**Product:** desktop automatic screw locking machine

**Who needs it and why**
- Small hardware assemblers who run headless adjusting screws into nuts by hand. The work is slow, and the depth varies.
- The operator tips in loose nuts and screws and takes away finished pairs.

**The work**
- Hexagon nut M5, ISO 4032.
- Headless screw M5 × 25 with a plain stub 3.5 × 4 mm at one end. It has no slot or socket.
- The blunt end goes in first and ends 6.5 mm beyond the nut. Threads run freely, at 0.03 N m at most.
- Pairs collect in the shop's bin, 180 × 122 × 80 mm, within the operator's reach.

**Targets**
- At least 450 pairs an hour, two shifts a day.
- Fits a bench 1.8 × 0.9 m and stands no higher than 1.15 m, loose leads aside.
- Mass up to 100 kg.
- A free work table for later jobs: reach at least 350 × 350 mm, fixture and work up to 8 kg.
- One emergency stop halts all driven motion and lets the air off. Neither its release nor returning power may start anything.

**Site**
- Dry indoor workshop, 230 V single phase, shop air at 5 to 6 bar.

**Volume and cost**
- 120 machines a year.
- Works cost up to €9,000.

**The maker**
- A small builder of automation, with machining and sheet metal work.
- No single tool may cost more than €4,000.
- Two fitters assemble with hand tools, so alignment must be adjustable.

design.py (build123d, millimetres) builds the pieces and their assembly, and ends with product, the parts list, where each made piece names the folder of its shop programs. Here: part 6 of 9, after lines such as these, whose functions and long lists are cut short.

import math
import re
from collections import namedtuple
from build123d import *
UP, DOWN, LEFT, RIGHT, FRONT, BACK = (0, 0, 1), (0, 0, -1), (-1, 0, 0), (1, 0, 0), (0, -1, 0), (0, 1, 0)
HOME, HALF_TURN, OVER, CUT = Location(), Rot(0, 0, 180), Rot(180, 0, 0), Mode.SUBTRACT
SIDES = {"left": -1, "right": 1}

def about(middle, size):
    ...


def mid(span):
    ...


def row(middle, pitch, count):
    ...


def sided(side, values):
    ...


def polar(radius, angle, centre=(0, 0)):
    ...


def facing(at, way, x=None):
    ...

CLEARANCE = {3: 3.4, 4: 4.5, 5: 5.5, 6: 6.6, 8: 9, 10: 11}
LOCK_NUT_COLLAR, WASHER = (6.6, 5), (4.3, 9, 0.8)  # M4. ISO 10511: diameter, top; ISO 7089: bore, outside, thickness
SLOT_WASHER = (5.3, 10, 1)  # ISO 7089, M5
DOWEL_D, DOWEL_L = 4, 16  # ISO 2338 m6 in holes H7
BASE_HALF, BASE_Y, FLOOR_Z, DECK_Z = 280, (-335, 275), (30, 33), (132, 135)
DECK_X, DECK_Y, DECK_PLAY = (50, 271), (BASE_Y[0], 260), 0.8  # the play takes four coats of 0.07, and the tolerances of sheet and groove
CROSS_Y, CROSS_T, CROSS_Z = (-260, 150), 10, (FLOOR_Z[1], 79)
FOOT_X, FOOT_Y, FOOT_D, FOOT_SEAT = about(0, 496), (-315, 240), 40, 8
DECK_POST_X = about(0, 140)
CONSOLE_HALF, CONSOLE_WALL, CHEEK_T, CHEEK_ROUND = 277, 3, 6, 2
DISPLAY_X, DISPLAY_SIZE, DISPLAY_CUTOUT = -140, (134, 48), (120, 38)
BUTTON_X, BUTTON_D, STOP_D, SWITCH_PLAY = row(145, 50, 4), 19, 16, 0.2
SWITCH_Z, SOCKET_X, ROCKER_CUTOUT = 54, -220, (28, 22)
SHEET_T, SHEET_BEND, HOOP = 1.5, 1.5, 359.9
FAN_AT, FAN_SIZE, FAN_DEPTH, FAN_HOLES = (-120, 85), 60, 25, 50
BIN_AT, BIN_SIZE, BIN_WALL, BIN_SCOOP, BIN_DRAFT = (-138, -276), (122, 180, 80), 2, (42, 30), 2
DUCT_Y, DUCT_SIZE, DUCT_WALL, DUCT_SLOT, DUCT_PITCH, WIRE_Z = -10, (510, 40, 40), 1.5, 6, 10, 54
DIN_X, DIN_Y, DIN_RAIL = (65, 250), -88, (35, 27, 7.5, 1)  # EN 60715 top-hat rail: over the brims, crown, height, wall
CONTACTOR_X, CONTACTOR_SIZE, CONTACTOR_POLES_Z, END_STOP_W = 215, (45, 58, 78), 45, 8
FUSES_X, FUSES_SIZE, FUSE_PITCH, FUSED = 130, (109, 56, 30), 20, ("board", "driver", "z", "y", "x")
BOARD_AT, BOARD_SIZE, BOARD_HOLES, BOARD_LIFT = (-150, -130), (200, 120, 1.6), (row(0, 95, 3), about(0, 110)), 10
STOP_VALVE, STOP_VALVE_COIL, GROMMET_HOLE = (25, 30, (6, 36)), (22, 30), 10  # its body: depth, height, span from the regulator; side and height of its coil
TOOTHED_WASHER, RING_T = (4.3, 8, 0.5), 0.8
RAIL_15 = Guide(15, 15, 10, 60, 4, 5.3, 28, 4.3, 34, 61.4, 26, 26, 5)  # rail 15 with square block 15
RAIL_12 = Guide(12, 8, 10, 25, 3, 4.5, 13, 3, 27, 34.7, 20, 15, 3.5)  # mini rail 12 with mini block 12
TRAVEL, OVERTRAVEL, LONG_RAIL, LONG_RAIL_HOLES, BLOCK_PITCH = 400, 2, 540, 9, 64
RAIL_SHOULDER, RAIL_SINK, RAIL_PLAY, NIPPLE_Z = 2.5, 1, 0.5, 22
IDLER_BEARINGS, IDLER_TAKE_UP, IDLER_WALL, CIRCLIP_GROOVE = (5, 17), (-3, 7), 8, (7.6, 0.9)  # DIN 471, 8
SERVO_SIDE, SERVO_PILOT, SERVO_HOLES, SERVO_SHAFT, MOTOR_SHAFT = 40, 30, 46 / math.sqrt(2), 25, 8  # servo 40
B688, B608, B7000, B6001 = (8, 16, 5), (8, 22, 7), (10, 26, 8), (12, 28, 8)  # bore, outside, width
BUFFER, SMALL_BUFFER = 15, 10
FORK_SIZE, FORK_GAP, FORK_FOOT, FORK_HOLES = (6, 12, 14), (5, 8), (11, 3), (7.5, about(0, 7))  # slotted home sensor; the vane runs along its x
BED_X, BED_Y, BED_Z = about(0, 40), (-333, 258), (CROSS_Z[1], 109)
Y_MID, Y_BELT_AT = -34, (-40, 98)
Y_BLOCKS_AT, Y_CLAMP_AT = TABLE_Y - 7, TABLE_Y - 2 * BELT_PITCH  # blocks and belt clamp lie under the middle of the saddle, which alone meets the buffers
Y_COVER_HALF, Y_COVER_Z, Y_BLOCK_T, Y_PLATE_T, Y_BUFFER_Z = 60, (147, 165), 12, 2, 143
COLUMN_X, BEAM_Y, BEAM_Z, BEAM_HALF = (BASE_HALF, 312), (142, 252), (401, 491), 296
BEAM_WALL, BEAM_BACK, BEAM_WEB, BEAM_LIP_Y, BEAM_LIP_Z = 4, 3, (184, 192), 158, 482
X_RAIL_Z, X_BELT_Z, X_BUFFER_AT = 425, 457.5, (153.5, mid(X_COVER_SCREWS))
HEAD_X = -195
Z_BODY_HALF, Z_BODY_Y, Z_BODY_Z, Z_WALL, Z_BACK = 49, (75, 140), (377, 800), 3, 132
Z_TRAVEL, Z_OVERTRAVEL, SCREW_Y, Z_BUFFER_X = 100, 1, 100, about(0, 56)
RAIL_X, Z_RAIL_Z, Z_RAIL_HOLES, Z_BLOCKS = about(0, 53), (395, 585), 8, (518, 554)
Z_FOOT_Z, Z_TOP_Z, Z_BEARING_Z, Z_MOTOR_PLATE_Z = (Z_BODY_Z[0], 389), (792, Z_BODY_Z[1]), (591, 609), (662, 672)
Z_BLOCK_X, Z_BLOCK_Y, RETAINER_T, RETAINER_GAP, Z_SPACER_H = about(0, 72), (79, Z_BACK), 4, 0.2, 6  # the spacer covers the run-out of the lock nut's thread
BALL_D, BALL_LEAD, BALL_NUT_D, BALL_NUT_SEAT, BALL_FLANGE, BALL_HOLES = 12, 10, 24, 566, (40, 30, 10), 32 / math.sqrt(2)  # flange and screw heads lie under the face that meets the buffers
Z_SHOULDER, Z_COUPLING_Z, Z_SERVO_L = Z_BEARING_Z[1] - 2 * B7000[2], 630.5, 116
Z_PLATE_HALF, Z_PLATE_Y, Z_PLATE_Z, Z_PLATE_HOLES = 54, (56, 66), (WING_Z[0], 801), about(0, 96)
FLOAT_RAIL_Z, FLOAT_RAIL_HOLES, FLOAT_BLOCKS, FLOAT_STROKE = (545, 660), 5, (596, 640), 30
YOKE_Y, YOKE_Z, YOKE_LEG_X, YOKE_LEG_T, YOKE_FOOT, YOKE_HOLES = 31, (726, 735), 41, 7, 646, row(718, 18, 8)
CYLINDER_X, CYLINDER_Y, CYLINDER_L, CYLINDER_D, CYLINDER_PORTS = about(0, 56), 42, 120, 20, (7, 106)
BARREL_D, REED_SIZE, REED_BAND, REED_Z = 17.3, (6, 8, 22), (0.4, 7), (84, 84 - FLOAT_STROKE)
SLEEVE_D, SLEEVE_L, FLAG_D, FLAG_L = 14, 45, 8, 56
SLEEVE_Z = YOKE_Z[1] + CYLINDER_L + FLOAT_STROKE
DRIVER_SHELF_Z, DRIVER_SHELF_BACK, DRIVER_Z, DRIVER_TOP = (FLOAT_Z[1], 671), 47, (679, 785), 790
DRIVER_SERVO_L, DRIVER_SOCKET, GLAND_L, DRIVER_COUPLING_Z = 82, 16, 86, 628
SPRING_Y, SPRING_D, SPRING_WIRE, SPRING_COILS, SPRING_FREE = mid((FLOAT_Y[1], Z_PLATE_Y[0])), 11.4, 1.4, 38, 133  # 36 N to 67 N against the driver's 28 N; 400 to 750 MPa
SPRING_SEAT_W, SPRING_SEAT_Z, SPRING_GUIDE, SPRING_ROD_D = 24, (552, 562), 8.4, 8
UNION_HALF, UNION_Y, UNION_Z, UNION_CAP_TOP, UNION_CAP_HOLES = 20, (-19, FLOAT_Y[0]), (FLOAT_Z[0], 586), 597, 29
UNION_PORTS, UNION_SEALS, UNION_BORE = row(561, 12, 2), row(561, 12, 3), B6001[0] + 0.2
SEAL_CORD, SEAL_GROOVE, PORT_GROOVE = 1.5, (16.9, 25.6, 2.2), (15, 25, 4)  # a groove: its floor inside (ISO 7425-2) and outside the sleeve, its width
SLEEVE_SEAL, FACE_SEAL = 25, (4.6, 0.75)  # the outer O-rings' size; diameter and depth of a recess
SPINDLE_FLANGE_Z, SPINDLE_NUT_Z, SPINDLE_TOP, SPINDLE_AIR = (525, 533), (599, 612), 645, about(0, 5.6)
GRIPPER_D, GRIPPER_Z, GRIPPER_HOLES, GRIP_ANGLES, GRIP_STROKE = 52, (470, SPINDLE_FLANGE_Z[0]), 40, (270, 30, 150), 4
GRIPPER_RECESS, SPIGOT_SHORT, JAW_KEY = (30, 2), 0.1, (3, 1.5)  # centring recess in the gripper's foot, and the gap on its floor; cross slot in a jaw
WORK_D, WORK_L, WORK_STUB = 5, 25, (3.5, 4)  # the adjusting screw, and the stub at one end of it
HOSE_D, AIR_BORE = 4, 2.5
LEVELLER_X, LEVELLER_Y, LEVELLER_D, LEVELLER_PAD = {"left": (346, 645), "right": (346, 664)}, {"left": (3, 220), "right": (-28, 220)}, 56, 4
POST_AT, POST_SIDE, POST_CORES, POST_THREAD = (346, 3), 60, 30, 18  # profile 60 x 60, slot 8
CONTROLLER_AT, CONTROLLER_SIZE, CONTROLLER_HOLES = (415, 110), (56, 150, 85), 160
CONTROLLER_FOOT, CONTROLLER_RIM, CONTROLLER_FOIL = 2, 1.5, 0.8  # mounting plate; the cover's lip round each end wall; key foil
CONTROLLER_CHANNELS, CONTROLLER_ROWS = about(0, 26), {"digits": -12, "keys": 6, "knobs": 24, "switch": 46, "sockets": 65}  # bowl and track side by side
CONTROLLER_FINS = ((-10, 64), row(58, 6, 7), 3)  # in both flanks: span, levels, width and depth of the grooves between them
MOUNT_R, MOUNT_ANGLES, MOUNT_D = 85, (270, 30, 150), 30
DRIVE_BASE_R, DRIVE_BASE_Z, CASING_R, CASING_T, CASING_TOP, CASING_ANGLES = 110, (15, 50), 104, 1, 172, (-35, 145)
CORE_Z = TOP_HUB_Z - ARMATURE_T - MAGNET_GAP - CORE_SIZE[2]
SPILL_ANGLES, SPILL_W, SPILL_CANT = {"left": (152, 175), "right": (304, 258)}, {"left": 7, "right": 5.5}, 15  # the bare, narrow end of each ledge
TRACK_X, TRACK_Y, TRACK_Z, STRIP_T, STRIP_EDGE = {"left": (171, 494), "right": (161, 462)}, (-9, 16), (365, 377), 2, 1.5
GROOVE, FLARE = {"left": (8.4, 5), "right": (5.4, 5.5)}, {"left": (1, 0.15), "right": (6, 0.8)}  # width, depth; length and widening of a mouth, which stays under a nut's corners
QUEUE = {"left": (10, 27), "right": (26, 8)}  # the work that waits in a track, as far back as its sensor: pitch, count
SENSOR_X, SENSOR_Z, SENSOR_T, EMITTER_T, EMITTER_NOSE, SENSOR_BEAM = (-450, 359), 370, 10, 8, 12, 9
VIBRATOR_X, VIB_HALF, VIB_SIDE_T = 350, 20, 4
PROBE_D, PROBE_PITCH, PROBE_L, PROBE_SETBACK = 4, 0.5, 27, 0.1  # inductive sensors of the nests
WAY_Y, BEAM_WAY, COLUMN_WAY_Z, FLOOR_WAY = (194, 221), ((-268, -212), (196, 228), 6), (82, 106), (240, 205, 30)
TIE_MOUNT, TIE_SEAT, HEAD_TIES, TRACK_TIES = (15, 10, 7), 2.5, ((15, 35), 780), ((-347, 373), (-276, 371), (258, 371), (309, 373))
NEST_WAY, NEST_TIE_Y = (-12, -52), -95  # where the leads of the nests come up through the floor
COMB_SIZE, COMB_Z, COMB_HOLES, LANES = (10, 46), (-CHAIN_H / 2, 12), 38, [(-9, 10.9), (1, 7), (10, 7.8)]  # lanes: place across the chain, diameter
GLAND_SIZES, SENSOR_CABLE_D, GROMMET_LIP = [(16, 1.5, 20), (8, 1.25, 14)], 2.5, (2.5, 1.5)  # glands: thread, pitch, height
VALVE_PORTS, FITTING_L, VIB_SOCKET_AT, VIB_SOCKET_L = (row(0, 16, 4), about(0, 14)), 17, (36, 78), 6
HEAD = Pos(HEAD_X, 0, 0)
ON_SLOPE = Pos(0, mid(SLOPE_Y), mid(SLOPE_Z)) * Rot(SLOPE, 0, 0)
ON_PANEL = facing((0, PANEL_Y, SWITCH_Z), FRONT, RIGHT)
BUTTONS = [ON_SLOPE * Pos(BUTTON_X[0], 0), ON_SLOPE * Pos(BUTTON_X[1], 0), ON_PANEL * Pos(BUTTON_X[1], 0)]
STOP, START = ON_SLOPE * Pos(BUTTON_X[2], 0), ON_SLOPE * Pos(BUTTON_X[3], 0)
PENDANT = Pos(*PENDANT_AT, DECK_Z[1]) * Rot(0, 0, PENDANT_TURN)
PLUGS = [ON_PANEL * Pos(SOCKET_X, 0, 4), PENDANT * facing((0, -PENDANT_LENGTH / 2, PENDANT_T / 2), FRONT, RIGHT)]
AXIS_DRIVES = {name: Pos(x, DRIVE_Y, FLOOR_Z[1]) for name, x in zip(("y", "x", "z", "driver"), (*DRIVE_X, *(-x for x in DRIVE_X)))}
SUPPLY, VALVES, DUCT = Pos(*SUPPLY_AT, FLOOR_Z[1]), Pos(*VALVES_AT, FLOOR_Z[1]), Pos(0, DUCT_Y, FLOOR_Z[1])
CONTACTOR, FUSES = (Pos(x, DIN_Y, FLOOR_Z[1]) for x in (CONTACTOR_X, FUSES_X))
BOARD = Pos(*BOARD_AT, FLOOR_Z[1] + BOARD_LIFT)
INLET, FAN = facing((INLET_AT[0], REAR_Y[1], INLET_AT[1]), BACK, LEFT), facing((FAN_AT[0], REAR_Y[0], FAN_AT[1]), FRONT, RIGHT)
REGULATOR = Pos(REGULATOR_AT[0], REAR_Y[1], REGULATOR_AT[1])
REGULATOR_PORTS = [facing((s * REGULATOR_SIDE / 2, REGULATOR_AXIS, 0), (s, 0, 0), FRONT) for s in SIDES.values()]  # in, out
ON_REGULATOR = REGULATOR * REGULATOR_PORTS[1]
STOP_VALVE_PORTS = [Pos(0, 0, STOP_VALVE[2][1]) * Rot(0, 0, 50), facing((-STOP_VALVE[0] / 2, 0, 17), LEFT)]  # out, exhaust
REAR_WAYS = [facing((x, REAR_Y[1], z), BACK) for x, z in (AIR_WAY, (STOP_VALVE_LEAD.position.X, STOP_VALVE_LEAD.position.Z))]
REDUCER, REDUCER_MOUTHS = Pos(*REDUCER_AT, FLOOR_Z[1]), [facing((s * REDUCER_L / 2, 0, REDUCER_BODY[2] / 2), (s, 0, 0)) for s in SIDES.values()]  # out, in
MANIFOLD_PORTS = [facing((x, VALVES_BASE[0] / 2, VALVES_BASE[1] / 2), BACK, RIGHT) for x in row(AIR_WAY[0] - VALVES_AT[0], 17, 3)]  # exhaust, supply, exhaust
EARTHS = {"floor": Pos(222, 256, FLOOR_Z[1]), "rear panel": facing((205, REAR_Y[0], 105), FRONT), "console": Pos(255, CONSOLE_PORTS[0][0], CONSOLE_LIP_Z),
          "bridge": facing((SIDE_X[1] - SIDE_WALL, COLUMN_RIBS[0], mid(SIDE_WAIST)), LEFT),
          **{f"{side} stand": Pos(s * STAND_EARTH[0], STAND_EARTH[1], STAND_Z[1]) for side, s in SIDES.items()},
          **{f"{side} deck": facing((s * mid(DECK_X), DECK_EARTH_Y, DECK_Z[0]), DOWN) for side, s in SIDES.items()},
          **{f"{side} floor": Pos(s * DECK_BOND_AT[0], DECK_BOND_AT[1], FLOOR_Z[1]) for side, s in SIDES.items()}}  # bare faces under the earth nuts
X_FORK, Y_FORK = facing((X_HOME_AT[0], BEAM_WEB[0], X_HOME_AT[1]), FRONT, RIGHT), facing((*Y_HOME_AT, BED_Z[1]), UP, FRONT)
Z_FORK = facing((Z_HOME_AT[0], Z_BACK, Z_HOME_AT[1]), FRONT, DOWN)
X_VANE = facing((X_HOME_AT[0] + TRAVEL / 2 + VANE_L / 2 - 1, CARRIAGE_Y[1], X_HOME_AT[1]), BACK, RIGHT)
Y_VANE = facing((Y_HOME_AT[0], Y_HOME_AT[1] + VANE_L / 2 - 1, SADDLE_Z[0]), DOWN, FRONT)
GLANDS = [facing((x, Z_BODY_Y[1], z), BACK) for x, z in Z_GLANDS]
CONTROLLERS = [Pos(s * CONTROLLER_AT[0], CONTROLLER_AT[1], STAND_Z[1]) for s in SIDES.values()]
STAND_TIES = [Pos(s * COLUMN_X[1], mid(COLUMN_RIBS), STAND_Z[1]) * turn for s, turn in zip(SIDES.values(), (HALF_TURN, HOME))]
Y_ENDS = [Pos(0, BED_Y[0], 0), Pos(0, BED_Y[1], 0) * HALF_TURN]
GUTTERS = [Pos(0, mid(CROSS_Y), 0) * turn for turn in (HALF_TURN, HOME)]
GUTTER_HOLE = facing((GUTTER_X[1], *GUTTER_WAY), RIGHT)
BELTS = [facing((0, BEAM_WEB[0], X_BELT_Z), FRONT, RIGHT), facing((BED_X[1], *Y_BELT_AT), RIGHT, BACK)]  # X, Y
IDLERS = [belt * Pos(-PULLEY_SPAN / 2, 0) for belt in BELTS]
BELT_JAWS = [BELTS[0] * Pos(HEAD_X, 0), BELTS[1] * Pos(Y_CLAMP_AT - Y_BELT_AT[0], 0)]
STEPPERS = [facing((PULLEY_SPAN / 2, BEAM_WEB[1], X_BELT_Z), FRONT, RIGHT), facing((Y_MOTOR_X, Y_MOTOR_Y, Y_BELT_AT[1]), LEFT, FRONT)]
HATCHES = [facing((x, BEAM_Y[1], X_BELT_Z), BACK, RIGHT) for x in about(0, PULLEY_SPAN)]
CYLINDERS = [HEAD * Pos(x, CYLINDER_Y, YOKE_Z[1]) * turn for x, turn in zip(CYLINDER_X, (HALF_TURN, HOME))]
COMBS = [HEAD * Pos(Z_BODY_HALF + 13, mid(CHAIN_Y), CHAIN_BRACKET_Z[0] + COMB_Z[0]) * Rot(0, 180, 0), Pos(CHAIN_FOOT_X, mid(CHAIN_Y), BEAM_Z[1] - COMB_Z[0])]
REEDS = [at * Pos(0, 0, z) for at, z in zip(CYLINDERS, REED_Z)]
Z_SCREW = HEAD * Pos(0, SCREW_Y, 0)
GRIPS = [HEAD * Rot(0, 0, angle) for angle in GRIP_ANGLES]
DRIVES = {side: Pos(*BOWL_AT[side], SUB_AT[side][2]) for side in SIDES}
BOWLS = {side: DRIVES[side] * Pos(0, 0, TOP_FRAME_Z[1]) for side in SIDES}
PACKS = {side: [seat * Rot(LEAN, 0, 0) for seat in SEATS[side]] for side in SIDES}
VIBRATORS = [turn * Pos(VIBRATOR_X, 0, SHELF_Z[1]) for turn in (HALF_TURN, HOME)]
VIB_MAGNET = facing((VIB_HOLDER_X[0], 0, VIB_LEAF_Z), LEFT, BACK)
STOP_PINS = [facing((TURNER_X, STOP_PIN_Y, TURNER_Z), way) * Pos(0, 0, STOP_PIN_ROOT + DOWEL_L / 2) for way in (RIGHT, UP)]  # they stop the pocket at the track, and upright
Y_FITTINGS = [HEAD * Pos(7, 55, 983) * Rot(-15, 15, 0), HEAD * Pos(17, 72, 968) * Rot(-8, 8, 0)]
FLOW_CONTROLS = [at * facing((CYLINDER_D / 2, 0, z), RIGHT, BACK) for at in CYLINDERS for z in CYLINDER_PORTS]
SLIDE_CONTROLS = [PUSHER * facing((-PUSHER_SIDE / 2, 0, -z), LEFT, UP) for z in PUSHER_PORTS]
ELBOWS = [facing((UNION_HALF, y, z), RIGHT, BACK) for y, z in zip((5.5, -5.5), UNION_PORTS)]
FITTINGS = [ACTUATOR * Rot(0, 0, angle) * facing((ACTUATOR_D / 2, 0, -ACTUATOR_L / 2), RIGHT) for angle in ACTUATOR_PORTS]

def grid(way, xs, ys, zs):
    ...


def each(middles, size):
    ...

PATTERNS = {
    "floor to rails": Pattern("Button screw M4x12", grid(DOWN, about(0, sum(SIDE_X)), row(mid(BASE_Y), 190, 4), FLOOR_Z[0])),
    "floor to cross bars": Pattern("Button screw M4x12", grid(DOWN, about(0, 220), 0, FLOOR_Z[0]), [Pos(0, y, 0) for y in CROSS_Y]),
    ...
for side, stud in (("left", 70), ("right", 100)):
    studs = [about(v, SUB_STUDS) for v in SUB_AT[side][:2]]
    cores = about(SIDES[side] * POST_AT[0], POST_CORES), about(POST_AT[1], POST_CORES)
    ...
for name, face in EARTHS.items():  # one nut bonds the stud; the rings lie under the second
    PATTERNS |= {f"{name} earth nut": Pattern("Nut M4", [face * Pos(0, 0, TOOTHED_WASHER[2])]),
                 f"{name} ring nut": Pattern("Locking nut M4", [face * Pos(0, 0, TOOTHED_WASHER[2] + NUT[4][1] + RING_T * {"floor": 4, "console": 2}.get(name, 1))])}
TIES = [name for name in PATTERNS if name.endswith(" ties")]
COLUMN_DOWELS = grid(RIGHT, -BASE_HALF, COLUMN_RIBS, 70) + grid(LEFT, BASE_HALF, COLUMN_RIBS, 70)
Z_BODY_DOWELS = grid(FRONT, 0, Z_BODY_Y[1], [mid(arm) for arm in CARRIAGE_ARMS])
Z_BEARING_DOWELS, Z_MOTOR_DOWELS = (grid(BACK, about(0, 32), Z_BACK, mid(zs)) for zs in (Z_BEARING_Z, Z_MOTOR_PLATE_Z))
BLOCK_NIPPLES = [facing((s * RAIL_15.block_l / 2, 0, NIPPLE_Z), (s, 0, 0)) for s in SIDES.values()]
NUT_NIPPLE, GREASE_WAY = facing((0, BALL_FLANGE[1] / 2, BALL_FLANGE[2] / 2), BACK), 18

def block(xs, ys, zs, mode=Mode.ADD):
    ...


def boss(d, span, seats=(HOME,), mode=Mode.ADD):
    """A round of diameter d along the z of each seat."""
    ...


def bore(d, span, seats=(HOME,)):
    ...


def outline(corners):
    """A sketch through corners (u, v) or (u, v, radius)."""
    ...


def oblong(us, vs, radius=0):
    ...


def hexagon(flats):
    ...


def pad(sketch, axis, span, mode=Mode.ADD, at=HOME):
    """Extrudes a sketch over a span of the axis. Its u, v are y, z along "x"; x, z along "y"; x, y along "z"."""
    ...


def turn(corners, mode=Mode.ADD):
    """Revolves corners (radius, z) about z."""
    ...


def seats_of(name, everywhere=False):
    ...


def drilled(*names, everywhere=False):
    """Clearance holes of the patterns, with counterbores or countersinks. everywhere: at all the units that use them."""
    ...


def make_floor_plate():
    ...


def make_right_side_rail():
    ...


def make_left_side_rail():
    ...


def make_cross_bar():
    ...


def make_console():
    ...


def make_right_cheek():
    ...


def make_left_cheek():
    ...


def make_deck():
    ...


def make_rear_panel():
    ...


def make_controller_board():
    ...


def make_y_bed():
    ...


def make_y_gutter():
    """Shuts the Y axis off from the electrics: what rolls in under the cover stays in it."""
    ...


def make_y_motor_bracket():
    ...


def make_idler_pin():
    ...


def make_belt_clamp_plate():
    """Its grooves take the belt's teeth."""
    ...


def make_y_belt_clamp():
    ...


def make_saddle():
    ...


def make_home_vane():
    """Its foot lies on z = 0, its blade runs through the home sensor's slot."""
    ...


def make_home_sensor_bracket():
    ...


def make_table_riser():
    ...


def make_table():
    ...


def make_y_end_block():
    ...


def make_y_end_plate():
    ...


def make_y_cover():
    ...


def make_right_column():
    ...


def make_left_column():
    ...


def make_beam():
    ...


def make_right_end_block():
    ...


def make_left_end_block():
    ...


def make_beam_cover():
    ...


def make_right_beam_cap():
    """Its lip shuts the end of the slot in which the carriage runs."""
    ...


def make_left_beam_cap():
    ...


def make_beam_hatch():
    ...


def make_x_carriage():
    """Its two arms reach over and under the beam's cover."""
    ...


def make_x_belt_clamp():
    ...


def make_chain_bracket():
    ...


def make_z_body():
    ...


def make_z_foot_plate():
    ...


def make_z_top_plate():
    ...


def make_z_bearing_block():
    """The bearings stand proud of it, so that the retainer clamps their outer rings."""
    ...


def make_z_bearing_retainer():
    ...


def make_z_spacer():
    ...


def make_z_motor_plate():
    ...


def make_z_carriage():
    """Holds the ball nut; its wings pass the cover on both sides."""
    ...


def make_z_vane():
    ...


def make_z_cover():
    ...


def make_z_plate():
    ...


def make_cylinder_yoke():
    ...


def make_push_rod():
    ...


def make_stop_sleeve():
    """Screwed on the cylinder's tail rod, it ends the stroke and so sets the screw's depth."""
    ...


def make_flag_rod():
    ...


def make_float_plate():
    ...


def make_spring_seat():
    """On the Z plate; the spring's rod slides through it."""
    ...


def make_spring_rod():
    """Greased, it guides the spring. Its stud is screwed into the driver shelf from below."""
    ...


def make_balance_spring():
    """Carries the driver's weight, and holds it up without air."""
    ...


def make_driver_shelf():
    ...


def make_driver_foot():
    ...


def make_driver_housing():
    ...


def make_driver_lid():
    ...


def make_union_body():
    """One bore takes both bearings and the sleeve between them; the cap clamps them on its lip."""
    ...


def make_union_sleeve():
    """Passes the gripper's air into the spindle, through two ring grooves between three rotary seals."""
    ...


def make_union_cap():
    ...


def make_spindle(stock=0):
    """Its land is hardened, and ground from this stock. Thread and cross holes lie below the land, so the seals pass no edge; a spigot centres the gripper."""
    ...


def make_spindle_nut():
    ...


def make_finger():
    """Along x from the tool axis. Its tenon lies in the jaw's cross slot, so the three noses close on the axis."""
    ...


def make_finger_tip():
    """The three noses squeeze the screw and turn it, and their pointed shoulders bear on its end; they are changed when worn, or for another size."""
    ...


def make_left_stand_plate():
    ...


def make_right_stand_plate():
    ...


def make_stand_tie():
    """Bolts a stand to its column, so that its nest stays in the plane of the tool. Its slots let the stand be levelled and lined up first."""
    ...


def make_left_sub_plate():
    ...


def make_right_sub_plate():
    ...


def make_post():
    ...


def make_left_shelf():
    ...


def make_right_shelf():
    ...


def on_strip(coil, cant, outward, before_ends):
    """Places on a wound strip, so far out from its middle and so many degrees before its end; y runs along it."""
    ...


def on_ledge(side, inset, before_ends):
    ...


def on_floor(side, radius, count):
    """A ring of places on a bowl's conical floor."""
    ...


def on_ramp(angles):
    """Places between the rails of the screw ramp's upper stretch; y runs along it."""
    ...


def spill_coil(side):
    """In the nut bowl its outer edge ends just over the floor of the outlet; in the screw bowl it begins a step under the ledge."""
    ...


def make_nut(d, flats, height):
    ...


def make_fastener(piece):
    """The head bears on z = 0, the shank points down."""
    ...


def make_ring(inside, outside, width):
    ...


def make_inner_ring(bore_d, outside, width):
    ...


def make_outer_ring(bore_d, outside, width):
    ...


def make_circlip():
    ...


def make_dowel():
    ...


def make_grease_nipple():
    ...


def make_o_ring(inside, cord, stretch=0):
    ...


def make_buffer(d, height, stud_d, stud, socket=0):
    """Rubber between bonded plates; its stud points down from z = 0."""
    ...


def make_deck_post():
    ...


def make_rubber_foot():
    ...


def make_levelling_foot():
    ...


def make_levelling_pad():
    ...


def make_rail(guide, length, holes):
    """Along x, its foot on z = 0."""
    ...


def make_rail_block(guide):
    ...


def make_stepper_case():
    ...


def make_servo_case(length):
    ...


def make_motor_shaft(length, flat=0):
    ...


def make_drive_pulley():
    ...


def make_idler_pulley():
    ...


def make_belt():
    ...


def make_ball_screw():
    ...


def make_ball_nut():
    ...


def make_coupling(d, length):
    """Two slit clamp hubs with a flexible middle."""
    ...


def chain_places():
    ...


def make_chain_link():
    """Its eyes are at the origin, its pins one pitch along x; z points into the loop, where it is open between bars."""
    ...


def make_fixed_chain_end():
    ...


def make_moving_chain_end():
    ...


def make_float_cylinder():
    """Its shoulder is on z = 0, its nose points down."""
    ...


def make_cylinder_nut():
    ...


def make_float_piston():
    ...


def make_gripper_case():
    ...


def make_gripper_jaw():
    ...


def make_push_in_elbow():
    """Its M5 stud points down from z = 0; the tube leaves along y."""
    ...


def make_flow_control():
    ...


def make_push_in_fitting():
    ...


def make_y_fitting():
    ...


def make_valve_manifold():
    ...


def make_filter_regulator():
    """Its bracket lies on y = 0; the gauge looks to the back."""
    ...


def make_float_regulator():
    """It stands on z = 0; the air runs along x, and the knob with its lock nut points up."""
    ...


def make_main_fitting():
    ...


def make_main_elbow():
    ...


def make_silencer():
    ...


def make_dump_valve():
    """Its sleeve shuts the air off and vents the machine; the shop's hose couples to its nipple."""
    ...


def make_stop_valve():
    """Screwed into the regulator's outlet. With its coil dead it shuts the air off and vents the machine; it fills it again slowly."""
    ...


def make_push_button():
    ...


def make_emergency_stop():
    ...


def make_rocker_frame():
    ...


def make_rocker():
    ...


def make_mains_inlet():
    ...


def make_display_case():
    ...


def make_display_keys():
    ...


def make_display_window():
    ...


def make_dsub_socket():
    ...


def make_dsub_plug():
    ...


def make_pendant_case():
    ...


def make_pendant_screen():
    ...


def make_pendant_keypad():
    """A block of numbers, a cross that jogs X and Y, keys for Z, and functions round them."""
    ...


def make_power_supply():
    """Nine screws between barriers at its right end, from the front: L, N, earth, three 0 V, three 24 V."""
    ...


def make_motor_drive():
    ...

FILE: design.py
def make_wiring_duct():
    (length, w, h), t = DUCT_SIZE, DUCT_WALL
    with BuildPart() as part:
        block(about(0, length), about(0, w), (0, h))
        block(about(0, length), about(0, w + 1.2), (h - 2, h))  # the lid snaps over this bead
        block(about(0, length), about(0, w - 2 * t), (t, h), CUT)
        with Locations((0, 0, h)), GridLocations(DUCT_PITCH, 1, length // DUCT_PITCH, 1):
            Box(DUCT_SLOT, 2 * w, 1.5 * h, mode=CUT)
        drilled("duct")
    return part.part


def make_duct_lid():
    (length, w, h), t = DUCT_SIZE, DUCT_WALL
    right = [(w / 2 + 0.7, h), (w / 2 + 0.7, h - 2.1), (w / 2 + 0.1, h - 2.1), (w / 2 + 0.9, h - 4), (w / 2 + 1.9, h - 4), (w / 2 + 1.9, h + t)]
    with BuildPart() as part:
        pad(outline(right + [(-y, z) for y, z in right[::-1]]), "x", about(0, length))
    return part.part


def make_din_rail():
    brim, crown, h, t = DIN_RAIL
    right = [(crown / 2, 0), (crown / 2, h - t), (brim / 2, h - t), (brim / 2, h), (crown / 2 - t, h), (crown / 2 - t, t)]
    with BuildPart() as part:
        pad(outline(right + [(-y, z) for y, z in right[::-1]]), "x", DIN_X, at=Pos(0, DIN_Y, FLOOR_Z[1]))
        drilled("din rail")
    return part.part


def rail_foot(width, depth, height):
    """A case whose lips take the brims of the top-hat rail; the rail's foot is on z = 0."""
    brim, crown, h, t = DIN_RAIL
    block(about(0, width), about(0, depth), (3, height))
    block(about(0, width), about(0, crown + 4), (0, h), CUT)
    block(about(0, width), about(0, brim), (h - t, h), CUT)


def make_contactor():
    w, d, h = CONTACTOR_SIZE
    shoulder = CONTACTOR_POLES_Z + 12
    with BuildPart() as part:
        rail_foot(w, d, shoulder)
        block(about(0, w), about(0, 35), (shoulder, h))
        bore(7, (-5, 0), grid(UP, row(0, 10, 4), about(0, d - 12), shoulder))
    return part.part


def make_fuse_module():
    """Inputs on top at the front, a pair of outputs behind each fuse."""
    with BuildPart() as part:
        rail_foot(*FUSES_SIZE)
        for x in row(0, FUSE_PITCH, len(FUSED)):
            pad(oblong(about(x, 10), about(5, 26), 2), "z", (FUSES_SIZE[2], FUSES_SIZE[2] + 12))
    return part.part


def make_end_stop():
    with BuildPart() as part:
        rail_foot(END_STOP_W, 44, 32)
        bore(5, (24, 32))
    return part.part


def make_home_sensor():
    (length, w, h), (gap, depth) = FORK_SIZE, FORK_GAP
    with BuildPart() as part:
        block(about(0, length), about(0, w), (0, h))
        block((0, FORK_FOOT[0]), about(0, w), (0, FORK_FOOT[1]))
        block(about(0, length), about(0, gap), (h - depth, h), CUT)
        bore(3.2, (0, FORK_FOOT[1]), grid(UP, *FORK_HOLES, 0))
    return part.part


def reed_outline(more=0):
    depth, w, _ = REED_SIZE
    return oblong((-BARREL_D / 2 - depth - more, 0), about(0, w + 2 * more), 1 + more)


def make_reed_switch():
    with BuildPart() as part:
        pad(reed_outline(), "z", about(0, REED_SIZE[2]))
        bore(BARREL_D, about(0, REED_SIZE[2]))
    return part.part


def make_switch_band():
    t, zs = REED_BAND[0], about(0, REED_BAND[1])
    with BuildPart() as part:
        boss(BARREL_D + 2 * t, zs)
        pad(reed_outline(t), "z", zs)
        bore(BARREL_D, zs)
        pad(reed_outline(), "z", zs, CUT)
    return part.part


def make_gland(d, height, cable):
    with BuildPart() as part:
        boss(d, (-8, height - 2))
        pad(hexagon(d + 3), "z", (0, 0.2 * height))
        pad(hexagon(d + 3), "z", (0.3 * height, 0.7 * height))
        turn([(0, 0.7 * height), (d / 2 + 1.4, 0.7 * height), (d / 2 + 1.4, height, 3), (0, height)])
        bore(cable, (-8, height))
    return part.part


def make_grommet(size, radius, wall):
    """For an opening of this size and corner radius, in a wall that goes down from z = 0."""
    lip, t = GROMMET_LIP

    def ring(more):
        if radius == size[0] / 2:
            return Face(Wire.make_circle(radius + more))
        return oblong(about(0, size[0] + 2 * more), about(0, size[1] + 2 * more), radius + more)

    with BuildPart() as part:
        pad(ring(0), "z", (-wall, 0))
        pad(ring(lip), "z", (0, t))
        pad(ring(lip), "z", (-wall - t, -wall))
        pad(ring(-t), "z", (-wall - t, t), CUT)
    return part.part


def make_fan():
    with BuildPart() as part:
        pad(oblong(about(0, FAN_SIZE), about(0, FAN_SIZE), 4), "z", (0, FAN_DEPTH))
        bore(FAN_SIZE - 3, (0, FAN_DEPTH))
        boss(26, (0, FAN_DEPTH - 2))
        for angle in (0, 90):
            pad(oblong(about(0, FAN_SIZE), about(0, 3)), "z", (0, 3), at=Rot(0, 0, angle))
        bore(4, (0, FAN_DEPTH), grid(UP, about(0, FAN_HOLES), about(0, FAN_HOLES), 0))
    return part.part


def controller_knobs(zs, mode=Mode.ADD):
    """Amplitude knobs, mains switch and sensor sockets."""
    boss(15, zs, grid(UP, CONTROLLER_CHANNELS, CONTROLLER_ROWS["knobs"], 0), mode)
    block(about(0, 21), about(CONTROLLER_ROWS["switch"], 15), (zs[0], zs[0] + 4), mode)
    boss(11, (zs[0], zs[0] + 2), grid(UP, CONTROLLER_CHANNELS, CONTROLLER_ROWS["sockets"], 0), mode)


def make_feeder_controller():
    (w, d, h), (span, levels, groove), rim = CONTROLLER_SIZE, CONTROLLER_FINS, CONTROLLER_RIM
    with BuildPart() as part:
        pad(oblong(about(0, w), about(0, CONTROLLER_HOLES + 10), 3), "z", (0, CONTROLLER_FOOT))
        pad(oblong(about(0, w), (0, h), rim), "y", about(0, d))
        for y in about(0, d):
            block(about(0, w - 2 * rim), about(y, 2 * rim), (CONTROLLER_FOOT, h - rim), CUT)
        with Locations(*((x, mid(span), z) for x in about(0, w) for z in levels)):
            Box(2 * groove, span[1] - span[0], groove, mode=CUT)
        controller_knobs((h, h + 13))
        bore(CLEARANCE[4], (0, CONTROLLER_FOOT), grid(UP, 0, about(0, CONTROLLER_HOLES), 0))
    return part.part


def make_feeder_panel():
    (w, d, h), face = CONTROLLER_SIZE, CONTROLLER_SIZE[2] + CONTROLLER_FOIL
    with BuildPart() as part:
        pad(oblong(about(0, w - 2 * CONTROLLER_RIM), about(0, d - CONTROLLER_RIM), 2), "z", (h, face))
        controller_knobs((h, face), CUT)
        for x in CONTROLLER_CHANNELS:
            pad(oblong(about(x, 23), about(CONTROLLER_ROWS["digits"], 15), 1), "z", (face, face + 1.5))
            block(about(x, 20), about(CONTROLLER_ROWS["digits"], 12), (face + 0.5, face + 1.5), CUT)
        boss(8, (face, face + 1), grid(UP, each(CONTROLLER_CHANNELS, 11), CONTROLLER_ROWS["keys"], 0))
    return part.part


def make_queue_sensor():
    ys = (TRACK_Y[1], TRACK_Y[1] + SENSOR_T)
    with BuildPart() as part:
        pad(oblong((-5, 15), (-4, 24), 2), "y", ys)
        boss(5, (24, 34), [Pos(0, mid(ys), 0)])
        bore(3.2, ys, [facing((0, 0, 0), BACK)])
    return part.part


def make_queue_emitter():
    ys = (TRACK_Y[0] - EMITTER_T, TRACK_Y[0])
    with BuildPart() as part:
        pad(oblong((-5, 15), (-4.5, 6), 1), "y", ys)
        boss(6, (ys[0] - EMITTER_NOSE, ys[0]), [facing((SENSOR_BEAM, 0, 0), BACK)])
        bore(3.2, ys, [facing((0, 0, -1.5), BACK)])
    return part.part


def make_nest_sensor():
    with BuildPart() as part:
        boss(PROBE_D, (0, PROBE_L))
        chamfer(part.edges().filter_by(GeomType.CIRCLE), 0.3)
    return part.part


def make_groove_switch():
    with BuildPart() as part:
        block(about(0, 4), (0, 3), about(0, REED_SIZE[2]))
        bore(1.5, (-1, 0), [facing((0, 3, -8), BACK)])  # its clamping screw
    return part.part


def make_vibrator_socket():
    with BuildPart() as part:
        boss(12, (-VIB_SIDE_T, VIB_SOCKET_L))
        pad(hexagon(14), "z", (0, 3))
    return part.part


def make_tie_mount():
    """Its screw's head bears on z = 0; the bundle runs along y."""
    (w, d, _), top = TIE_MOUNT, TIE_MOUNT[2] - TIE_SEAT
    with BuildPart() as part:
        pad(oblong(about(0, w), about(0, d), 2), "z", (-TIE_SEAT, top))
        block(about(0, w), about(0, 5), (1.7, 3.2), CUT)
        bore(6.2, (0, top))
        bore(3.2, (-TIE_SEAT, 0))
    return part.part


def bin_tub(inset):
    """The bin's outside, or its hollow, one wall further in."""
    (w, length, h), low = BIN_SIZE, BIN_SCOOP[1]
    back = length / 2 - inset
    with BuildPart() as part:
        extrude(Pos(0, 0, h) * oblong(about(0, w - 22 - 2 * inset), (10 - back, back), 8 - inset), amount=inset - h, taper=BIN_DRAFT)
        fillet(part.edges().group_by(Axis.Z)[0], 4 - inset)
        pad(outline([(back - 26, inset), (back, inset), (back, low - 10)]), "x", about(0, w), CUT)
    return part.part


def make_bin():
    """A stacking bin; its low end looks to the back."""
    (w, length, h), (scoop, low) = BIN_SIZE, BIN_SCOOP
    front, back, tub, hollow = -length / 2, length / 2, bin_tub(0), bin_tub(BIN_WALL)
    with BuildPart() as part:
        add(tub)
        pad(outline([(back, low), (back, h), (back - scoop, h)]), "x", about(0, w), CUT)
        pad(oblong(about(0, w), (front, back - scoop), 3), "z", (h - 6, h))
        for y in (front + 33, back - scoop - 14):  # ribs with sockets for the stacking pillars
            block(about(0, w), about(y, 12), (0, h))
            for x in about(0, w - 11):
                block(about(x, 5), about(y, 5), (h - 12, h), CUT)
        add(hollow, mode=CUT)
    return part.part


def make_driver_gland():
    """With a spiral tail that keeps the cable from kinking."""
    with BuildPart() as part:
        boss(DRIVER_SOCKET, (-8, 0))
        pad(hexagon(20), "z", (0, 5))
        boss(18, (5, 20))
        boss(11, (20, GLAND_L))
        for k in range(13):
            boss(15 - 0.2 * k, (22 + 5 * k, 25 + 5 * k))
        bore(8, (-8, GLAND_L))
    return part.part


def fasteners(piece):
    shape = make_fastener(piece)
    return [seat * shape for name, pattern in PATTERNS.items() if pattern.piece == piece for seat in seats_of(name, everywhere=True)]


def placed(shape, places):
    return [place * shape for place in places]


if __name__ == "__main__":
    long_rails = [facing((0, BEAM_WEB[0], X_RAIL_Z), FRONT, RIGHT), facing((0, Y_MID, BED_Z[1]), UP, BACK)]
    long_blocks = [rail * Pos(u, 0) for rail, at in zip(long_rails, (HEAD_X, Y_BLOCKS_AT - Y_MID)) for u in about(at, BLOCK_PITCH)]
    idler_bearings = [idler * Pos(0, 0, z) for idler in IDLERS for z in IDLER_BEARINGS]
    thrust_bearings = [Z_SCREW * Pos(0, 0, Z_SHOULDER + k * B7000[2]) for k in (0, 1)]
    foot_bearing = Z_SCREW * Pos(0, 0, Z_FOOT_Z[1] - B608[2])
    spindle_bearings = [HEAD * Pos(0, 0, z) for z in (UNION_Z[0], UNION_Z[1] - B6001[2])]
    spring_ends = [HEAD * Pos(0, SPRING_Y, z) for z in (SPRING_SEAT_Z[1], DRIVER_SHELF_Z[0])]
    z_servo, driver_servo = Z_SCREW * facing((0, 0, Z_MOTOR_PLATE_Z[1]), DOWN), HEAD * facing((0, 0, DRIVER_Z[0]), DOWN)
    display, rocker, behind_panel = ON_SLOPE * Pos(DISPLAY_X, 0), ON_PANEL * Pos(BUTTON_X[3], 0), Pos(0, 0, -CONSOLE_WALL - 3)
    buffers = [facing((x, *X_BUFFER_AT), way) for x, way in ((-BEAM_HALF, RIGHT), (BEAM_HALF, LEFT))] + [end * facing((0, Y_BLOCK_T, Y_BUFFER_Z), BACK) for end in Y_ENDS]
    z_buffers = [Z_SCREW * facing((x, 0, z), way) for x in Z_BUFFER_X for z, way in ((Z_FOOT_Z[1], UP), (Z_BEARING_Z[0], DOWN))]
    levellers = [seat for side in SIDES for seat in grid(UP, sided(side, LEVELLER_X[side]), LEVELLER_Y[side], 0)]
    drives, bowls = list(DRIVES.values()), list(BOWLS.values())
    nut_bowl, screw_bowl = bowls
    packs = [DRIVES[side] * pack for side in SIDES for pack in PACKS[side]]
    mounts = [drive * facing((*polar(MOUNT_R, angle), DRIVE_BASE_Z[0]), DOWN) for drive in drives for angle in MOUNT_ANGLES]
    bowl_magnets, track_magnets = [drive * Pos(0, 0, CORE_Z) for drive in drives], [at * VIB_MAGNET for at in VIBRATORS]

    tie_mounts = [(name, seat) for name in TIES for seat in seats_of(name, everywhere=True)]
    washers = [seat * Pos(0, 0, -WASHER[2]) for seat in seats_of("magnet holder", everywhere=True)]
    slot_washers = [seat * Pos(0, 0, -SLOT_WASHER[2]) for name in ("x idler", "y idler", "nest", "tie to column", "tie to stand") for seat in seats_of(name, everywhere=True)]
    dowels = COLUMN_DOWELS + [HEAD * at for at in Z_BODY_DOWELS + Z_BEARING_DOWELS + Z_MOTOR_DOWELS] + STOP_PINS
    nipples = [at * BLOCK_NIPPLES[k % 2] for k, at in enumerate(long_blocks)] + [Z_SCREW * Pos(0, 0, BALL_NUT_SEAT) * NUT_NIPPLE]
    end_stops = [FUSES * Pos(x, 0) for x in about(0, FUSES_SIZE[0] + END_STOP_W)] + [CONTACTOR * Pos((CONTACTOR_SIZE[0] + END_STOP_W) / 2, 0)]
    forks, axis_drives, links = [X_FORK, Y_FORK, HEAD * Z_FORK], list(AXIS_DRIVES.values()), chain_places()
    spill_places = on_strip(spill_coil("left"), SPILL_CANT, -2.4, range(3, 20, 6))
    nut_places = spill_places + on_ledge("left", 5.4, [*range(2, 144, 6), *range(272, 492, 7)])
    screw_rows = [on_ledge("right", 3.5, [*range(67, 256, 17), *range(436, 596, 17)]), on_ledge("right", 9.5, [*range(76, 246, 18), *range(446, 586, 18)])]
    screw_places = screw_rows[0] + screw_rows[1]
    floor_places, ramp_places = on_floor("left", 92, 50) + on_floor("left", 81, 40), on_ramp(range(100, 170, 11))
    lying = facing((0, WORK_L / 2, WORK_D / 2), BACK)
    queues = {side: [Pos(SIDES[side] * (TRACK_X[side][0] + pitch * (k + 0.5)), 0, TRACK_Z[1] - GROOVE[side][1]) for k in range(count)] for side, (pitch, count) in QUEUE.items()}

    def upright_guides(y, zs):
        return [HEAD * facing((x, y, z), FRONT, UP) for x in RAIL_X for z in zs]

    assembly = Compound(children=[
        make_floor_plate(),  # Floor plate-1
        make_left_side_rail(),  # Left side rail-1
        make_right_side_rail(),  # Right side rail-1
        *placed(make_cross_bar(), [Pos(0, y, 0) for y in CROSS_Y]),  # Cross bar
        *placed(make_rubber_foot(), grid(UP, FOOT_X, FOOT_Y, 0)),  # Rubber foot
        make_console(),  # Console-1
        make_left_cheek(),  # Left cheek-1
        make_right_cheek(),  # Right cheek-1
        *placed(make_deck(), [Pos(x, 0, 0) for x in about(0, sum(DECK_X))]),  # Deck
        *placed(make_deck_post(), grid(UP, DECK_POST_X, CROSS_Y, CROSS_Z[1])),  # Deck post
        make_rear_panel(),  # Rear panel-1
        *placed(make_push_button(), BUTTONS),  # Push button
        START * make_push_button(),  # Start button-1
        *placed(make_nut(BUTTON_D, 22, 3), [at * behind_panel for at in (*BUTTONS, START)]),  # Button nut
        STOP * make_emergency_stop(),  # Emergency stop-1
        STOP * behind_panel * make_nut(STOP_D, 19, 3),  # Stop button nut-1
        rocker * make_rocker_frame(),  # Power switch-1
        rocker * make_rocker(),  # Power switch rocker-1
        display * make_display_case(),  # Display-1
        display * make_display_keys(),  # Display keys-1
        display * make_display_window(),  # Display window-1
        ON_PANEL * Pos(SOCKET_X, 0) * make_dsub_socket(),  # Pendant socket-1
        *placed(make_dsub_plug(), PLUGS),  # Pendant plug
        PENDANT * make_pendant_case(),  # Pendant-1
        PENDANT * make_pendant_screen(),  # Pendant screen-1
        PENDANT * make_pendant_keypad(),  # Pendant keypad-1
        INLET * make_mains_inlet(),  # Mains inlet-1
        FAN * make_fan(),  # Fan-1
        SUPPLY * make_power_supply(),  # Power supply-1
        *placed(make_motor_drive(), axis_drives[:2]),  # Stepper drive

        *placed(make_motor_drive(), axis_drives[2:]),  # Servo drive
        DUCT * make_wiring_duct(),  # Wiring duct-1
        DUCT * make_duct_lid(),  # Duct lid-1
        make_din_rail(),  # DIN rail-1
        CONTACTOR * make_contactor(),  # Stop contactor-1
        FUSES * make_fuse_module(),  # Fuse module-1
        *placed(make_end_stop(), end_stops),  # Rail end clamp
        *placed(make_ring(*TOOTHED_WASHER), EARTHS.values()),  # Toothed washer
        *placed(make_nut(3, 5.5, BOARD_LIFT), [BOARD * at for at in grid(UP, *BOARD_HOLES, -BOARD_LIFT)]),  # Standoff
        BOARD * make_controller_board(),  # Controller board-1
        REGULATOR * make_filter_regulator(),  # Filter regulator-1
        REGULATOR * REGULATOR_PORTS[0] * make_dump_valve(),  # Dump valve-1
        ON_REGULATOR * make_stop_valve(),  # Stop valve-1
        ON_REGULATOR * STOP_VALVE_PORTS[0] * make_main_elbow(),  # Main air elbow-1
        VALVES * make_valve_manifold(),  # Valve manifold-1
        REDUCER * make_float_regulator(),  # Float regulator-1
        VALVES * MANIFOLD_PORTS[1] * make_main_fitting(),  # Main air fitting-1
        *placed(make_silencer(), [*(VALVES * port for port in MANIFOLD_PORTS[::2]), ON_REGULATOR * STOP_VALVE_PORTS[1]]),  # Silencer
        *placed(make_grommet([GROMMET_HOLE] * 2, GROMMET_HOLE / 2, SHEET_T), [*REAR_WAYS, GUTTERS[0] * GUTTER_HOLE]),  # Panel grommet
        *placed(make_grommet([FLOOR_WAY[2]] * 2, FLOOR_WAY[2] / 2, FLOOR_Z[1] - FLOOR_Z[0]), [Pos(*way[:2], FLOOR_Z[1]) for way in (FLOOR_WAY, NEST_WAY)]),  # Floor grommet
        Pos(*map(mid, BEAM_WAY[:2]), BEAM_Z[1]) * make_grommet([b - a for a, b in BEAM_WAY[:2]], BEAM_WAY[2], BEAM_WALL),  # Beam grommet-1
        Pos(*BIN_AT, DECK_Z[1]) * make_bin(),  # Bin-1

        *placed(make_rail(RAIL_15, LONG_RAIL, LONG_RAIL_HOLES), long_rails),  # Long rail
        *placed(make_rail_block(RAIL_15), long_blocks),  # Long rail block
        *placed(make_stepper_case(), STEPPERS),  # Stepper motor
        *placed(make_motor_shaft(21, 16), STEPPERS),  # Stepper shaft
        *placed(make_drive_pulley(), STEPPERS),  # Drive pulley
        *placed(make_idler_pin(), IDLERS),  # Idler pin
        *placed(make_idler_pulley(), IDLERS),  # Idler pulley
        *placed(make_inner_ring(*B688), idler_bearings),  # Idler bearing inner
        *placed(make_outer_ring(*B688), idler_bearings),  # Idler bearing outer
        *placed(make_circlip(), [at * Pos(0, 0, IDLER_BEARINGS[1] + B688[2]) for at in IDLERS]),  # Circlip
        *placed(make_belt(), BELTS),  # Timing belt
        *placed(make_belt_clamp_plate(), BELT_JAWS),  # Belt clamp plate
        *placed(make_buffer(BUFFER, BUFFER, 4, 6), buffers),  # Buffer
        *placed(make_grease_nipple(), nipples),  # Grease nipple
        *placed(make_dowel(), [at * Pos(0, 0, -DOWEL_L / 2) for at in dowels]),  # Dowel
        *placed(make_home_sensor(), forks),  # Home sensor
        *placed(make_home_vane(), [HEAD * X_VANE, Y_VANE]),  # Home vane
        make_home_sensor_bracket(),  # Home sensor bracket-1

        make_y_bed(),  # Y bed-1
        *placed(make_y_gutter(), GUTTERS),  # Y gutter
        make_y_motor_bracket(),  # Y motor bracket-1
        make_y_belt_clamp(),  # Y belt clamp-1
        make_saddle(),  # Saddle-1
        *placed(make_table_riser(), PATTERNS["risers"].units),  # Table riser
        make_table(),  # Table-1
        *placed(make_y_end_block(), Y_ENDS),  # Y end block
        *placed(make_y_end_plate(), Y_ENDS),  # Y end plate
        make_y_cover(),  # Y cover-1

        make_left_column(),  # Left column-1
        make_right_column(),  # Right column-1
        make_beam(),  # Beam-1
        make_left_end_block(),  # Left end block-1
        make_right_end_block(),  # Right end block-1
        make_beam_cover(),  # Beam cover-1
        make_left_beam_cap(),  # Left beam cap-1
        make_right_beam_cap(),  # Right beam cap-1
        *placed(make_beam_hatch(), HATCHES),  # Beam hatch
        HEAD * make_x_carriage(),  # X carriage-1
        HEAD * make_x_belt_clamp(),  # X belt clamp-1
        *placed(make_chain_link(), links),  # Chain link
        HEAD * make_chain_bracket(),  # Chain bracket-1
        COMBS[0] * make_moving_chain_end(),  # Moving chain end-1
        COMBS[1] * make_fixed_chain_end(),  # Fixed chain end-1

        HEAD * make_z_body(),  # Z body-1
        HEAD * make_z_foot_plate(),  # Z foot plate-1
        HEAD * make_z_top_plate(),  # Z top plate-1
        HEAD * make_z_bearing_block(),  # Z bearing block-1
        HEAD * make_z_bearing_retainer(),  # Z bearing retainer-1
        HEAD * make_z_motor_plate(),  # Z motor plate-1
        HEAD * make_z_cover(),  # Z cover-1
        *placed(make_rail(RAIL_12, Z_RAIL_Z[1] - Z_RAIL_Z[0], Z_RAIL_HOLES), upright_guides(Z_BACK + RAIL_SINK, [mid(Z_RAIL_Z)])),  # Z rail
        *placed(make_rail_block(RAIL_12), upright_guides(Z_BACK + RAIL_SINK, Z_BLOCKS)),  # Z rail block
        Z_SCREW * make_ball_screw(),  # Ball screw-1
        Z_SCREW * Pos(0, 0, BALL_NUT_SEAT) * make_ball_nut(),  # Ball nut-1
        *placed(make_inner_ring(*B7000), thrust_bearings),  # Thrust bearing inner
        *placed(make_outer_ring(*B7000), thrust_bearings),  # Thrust bearing outer
        foot_bearing * make_inner_ring(*B608),  # Foot bearing inner-1
        foot_bearing * make_outer_ring(*B608),  # Foot bearing outer-1
        Z_SCREW * Pos(0, 0, Z_BEARING_Z[1]) * make_z_spacer(),  # Z spacer-1
        Z_SCREW * Pos(0, 0, Z_BEARING_Z[1] + Z_SPACER_H) * make_nut(10, 16, 5),  # Lock nut-1
        Z_SCREW * Pos(0, 0, Z_COUPLING_Z) * make_coupling(25, 30),  # Z coupling-1
        z_servo * make_servo_case(Z_SERVO_L),  # Z motor-1
        z_servo * make_motor_shaft(SERVO_SHAFT),  # Z motor shaft-1
        *placed(make_buffer(SMALL_BUFFER, SMALL_BUFFER, 4, 6), z_buffers),  # Z buffer
        HEAD * make_z_carriage(),  # Z carriage-1
        HEAD * make_z_vane(),  # Z vane-1
        HEAD * make_z_plate(),  # Z plate-1
        HEAD * GLANDS[0] * make_gland(*GLAND_SIZES[0][::2], LANES[1][1]),  # Motor gland-1
        HEAD * GLANDS[1] * make_gland(*GLAND_SIZES[1][::2], SENSOR_CABLE_D),  # Lead gland-1

        *placed(make_rail(RAIL_12, FLOAT_RAIL_Z[1] - FLOAT_RAIL_Z[0], FLOAT_RAIL_HOLES), upright_guides(Z_PLATE_Y[0] + RAIL_SINK, [mid(FLOAT_RAIL_Z)])),  # Float rail
        *placed(make_rail_block(RAIL_12), upright_guides(Z_PLATE_Y[0] + RAIL_SINK, FLOAT_BLOCKS)),  # Float rail block
        HEAD * make_float_plate(),  # Float plate-1
        HEAD * make_spring_seat(),  # Spring seat-1
        spring_ends[0] * make_balance_spring(),  # Balance spring-1
        spring_ends[1] * OVER * make_spring_rod(),  # Spring rod-1
        HEAD * make_cylinder_yoke(),  # Cylinder yoke-1
        *placed(make_float_cylinder(), CYLINDERS),  # Float cylinder
        *placed(make_cylinder_nut(), [HEAD * at for at in grid(DOWN, CYLINDER_X, CYLINDER_Y, YOKE_Z[0])]),  # Cylinder nut
        *placed(make_float_piston(), CYLINDERS),  # Float piston
        *placed(make_reed_switch(), REEDS),  # Reed switch
        *placed(make_switch_band(), REEDS),  # Switch band
        *placed(make_push_rod(), [HEAD * Pos(x, CYLINDER_Y, DRIVER_SHELF_Z[1]) for x in CYLINDER_X]),  # Push rod
        *placed(make_stop_sleeve(), PATTERNS["sleeve locks"].units),  # Stop sleeve
        HEAD * Pos(CYLINDER_X[0], CYLINDER_Y, SLEEVE_Z + SLEEVE_L) * make_flag_rod(),  # Flag rod-1
        *placed(make_flow_control(), FLOW_CONTROLS),  # Flow control
        *placed(make_flow_control(), SLIDE_CONTROLS),  # Slide flow control
        *placed(make_push_in_fitting(), FITTINGS),  # Push-in fitting
        *placed(make_push_in_elbow(), [HEAD * at for at in ELBOWS]),  # Push-in elbow
        *placed(make_y_fitting(), Y_FITTINGS),  # Y fitting
        *placed(make_tie_mount(), [seat for _, seat in tie_mounts]),  # Tie mount
        HEAD * make_driver_shelf(),  # Driver shelf-1
        HEAD * make_driver_foot(),  # Driver foot-1
        HEAD * make_driver_housing(),  # Driver housing-1
        HEAD * make_driver_lid(),  # Driver lid-1
        HEAD * Pos(0, 0, DRIVER_TOP) * make_driver_gland(),  # Driver gland-1
        driver_servo * make_servo_case(DRIVER_SERVO_L),  # Driver motor-1
        driver_servo * make_motor_shaft(SERVO_SHAFT),  # Driver motor shaft-1
        HEAD * Pos(0, 0, DRIVER_COUPLING_Z) * make_coupling(30, 40),  # Driver coupling-1
        HEAD * make_union_body(),  # Union body-1
        HEAD * make_union_cap(),  # Union cap-1
        HEAD * make_union_sleeve(),  # Union sleeve-1
        *placed(make_ring(B6001[0], *SEAL_GROOVE[::2]), [HEAD * Pos(0, 0, z - SEAL_GROOVE[2] / 2) for z in UNION_SEALS]),  # Rotary seal
        *placed(make_o_ring(SLEEVE_SEAL, SEAL_CORD, stretch=0.3), [HEAD * Pos(0, 0, z) for z in UNION_SEALS]),  # Sleeve O-ring
        *placed(make_o_ring(AIR_BORE, 1), [HEAD * Pos(x, 0, GRIPPER_Z[1] - GRIPPER_RECESS[1] + FACE_SEAL[1] / 2) for x in SPINDLE_AIR]),  # Port O-ring
        *placed(make_inner_ring(*B6001), spindle_bearings),  # Spindle bearing inner
        *placed(make_outer_ring(*B6001), spindle_bearings),  # Spindle bearing outer
        HEAD * make_spindle(),  # Spindle-1
        HEAD * make_spindle_nut(),  # Spindle nut-1
        HEAD * make_gripper_case(),  # Gripper-1
        *placed(make_gripper_jaw(), GRIPS),  # Gripper jaw
        *placed(make_finger(), GRIPS),  # Finger
        *placed(make_finger_tip(), GRIPS),  # Finger tip

        make_left_stand_plate(),  # Left stand plate-1
        *placed(make_stand_tie(), STAND_TIES),  # Stand tie
        make_right_stand_plate(),  # Right stand plate-1
        *placed(make_levelling_foot(), levellers),  # Levelling foot
        *placed(make_levelling_pad(), levellers),  # Levelling pad
        drives[0] * make_left_sub_plate(),  # Left sub plate-1
        drives[1] * make_right_sub_plate(),  # Right sub plate-1
        *placed(make_post(), [Pos(s * POST_AT[0], POST_AT[1], 0) for s in SIDES.values()]),  # Post
        make_left_shelf(),  # Left shelf-1
        make_right_shelf(),  # Right shelf-1
        *placed(make_feeder_controller(), CONTROLLERS),  # Feeder controller
        *placed(make_feeder_panel(), CONTROLLERS),  # Feeder panel
        *placed(make_buffer(MOUNT_D, DRIVE_BASE_Z[0], 6, 10, 7), mounts),  # Rubber mount
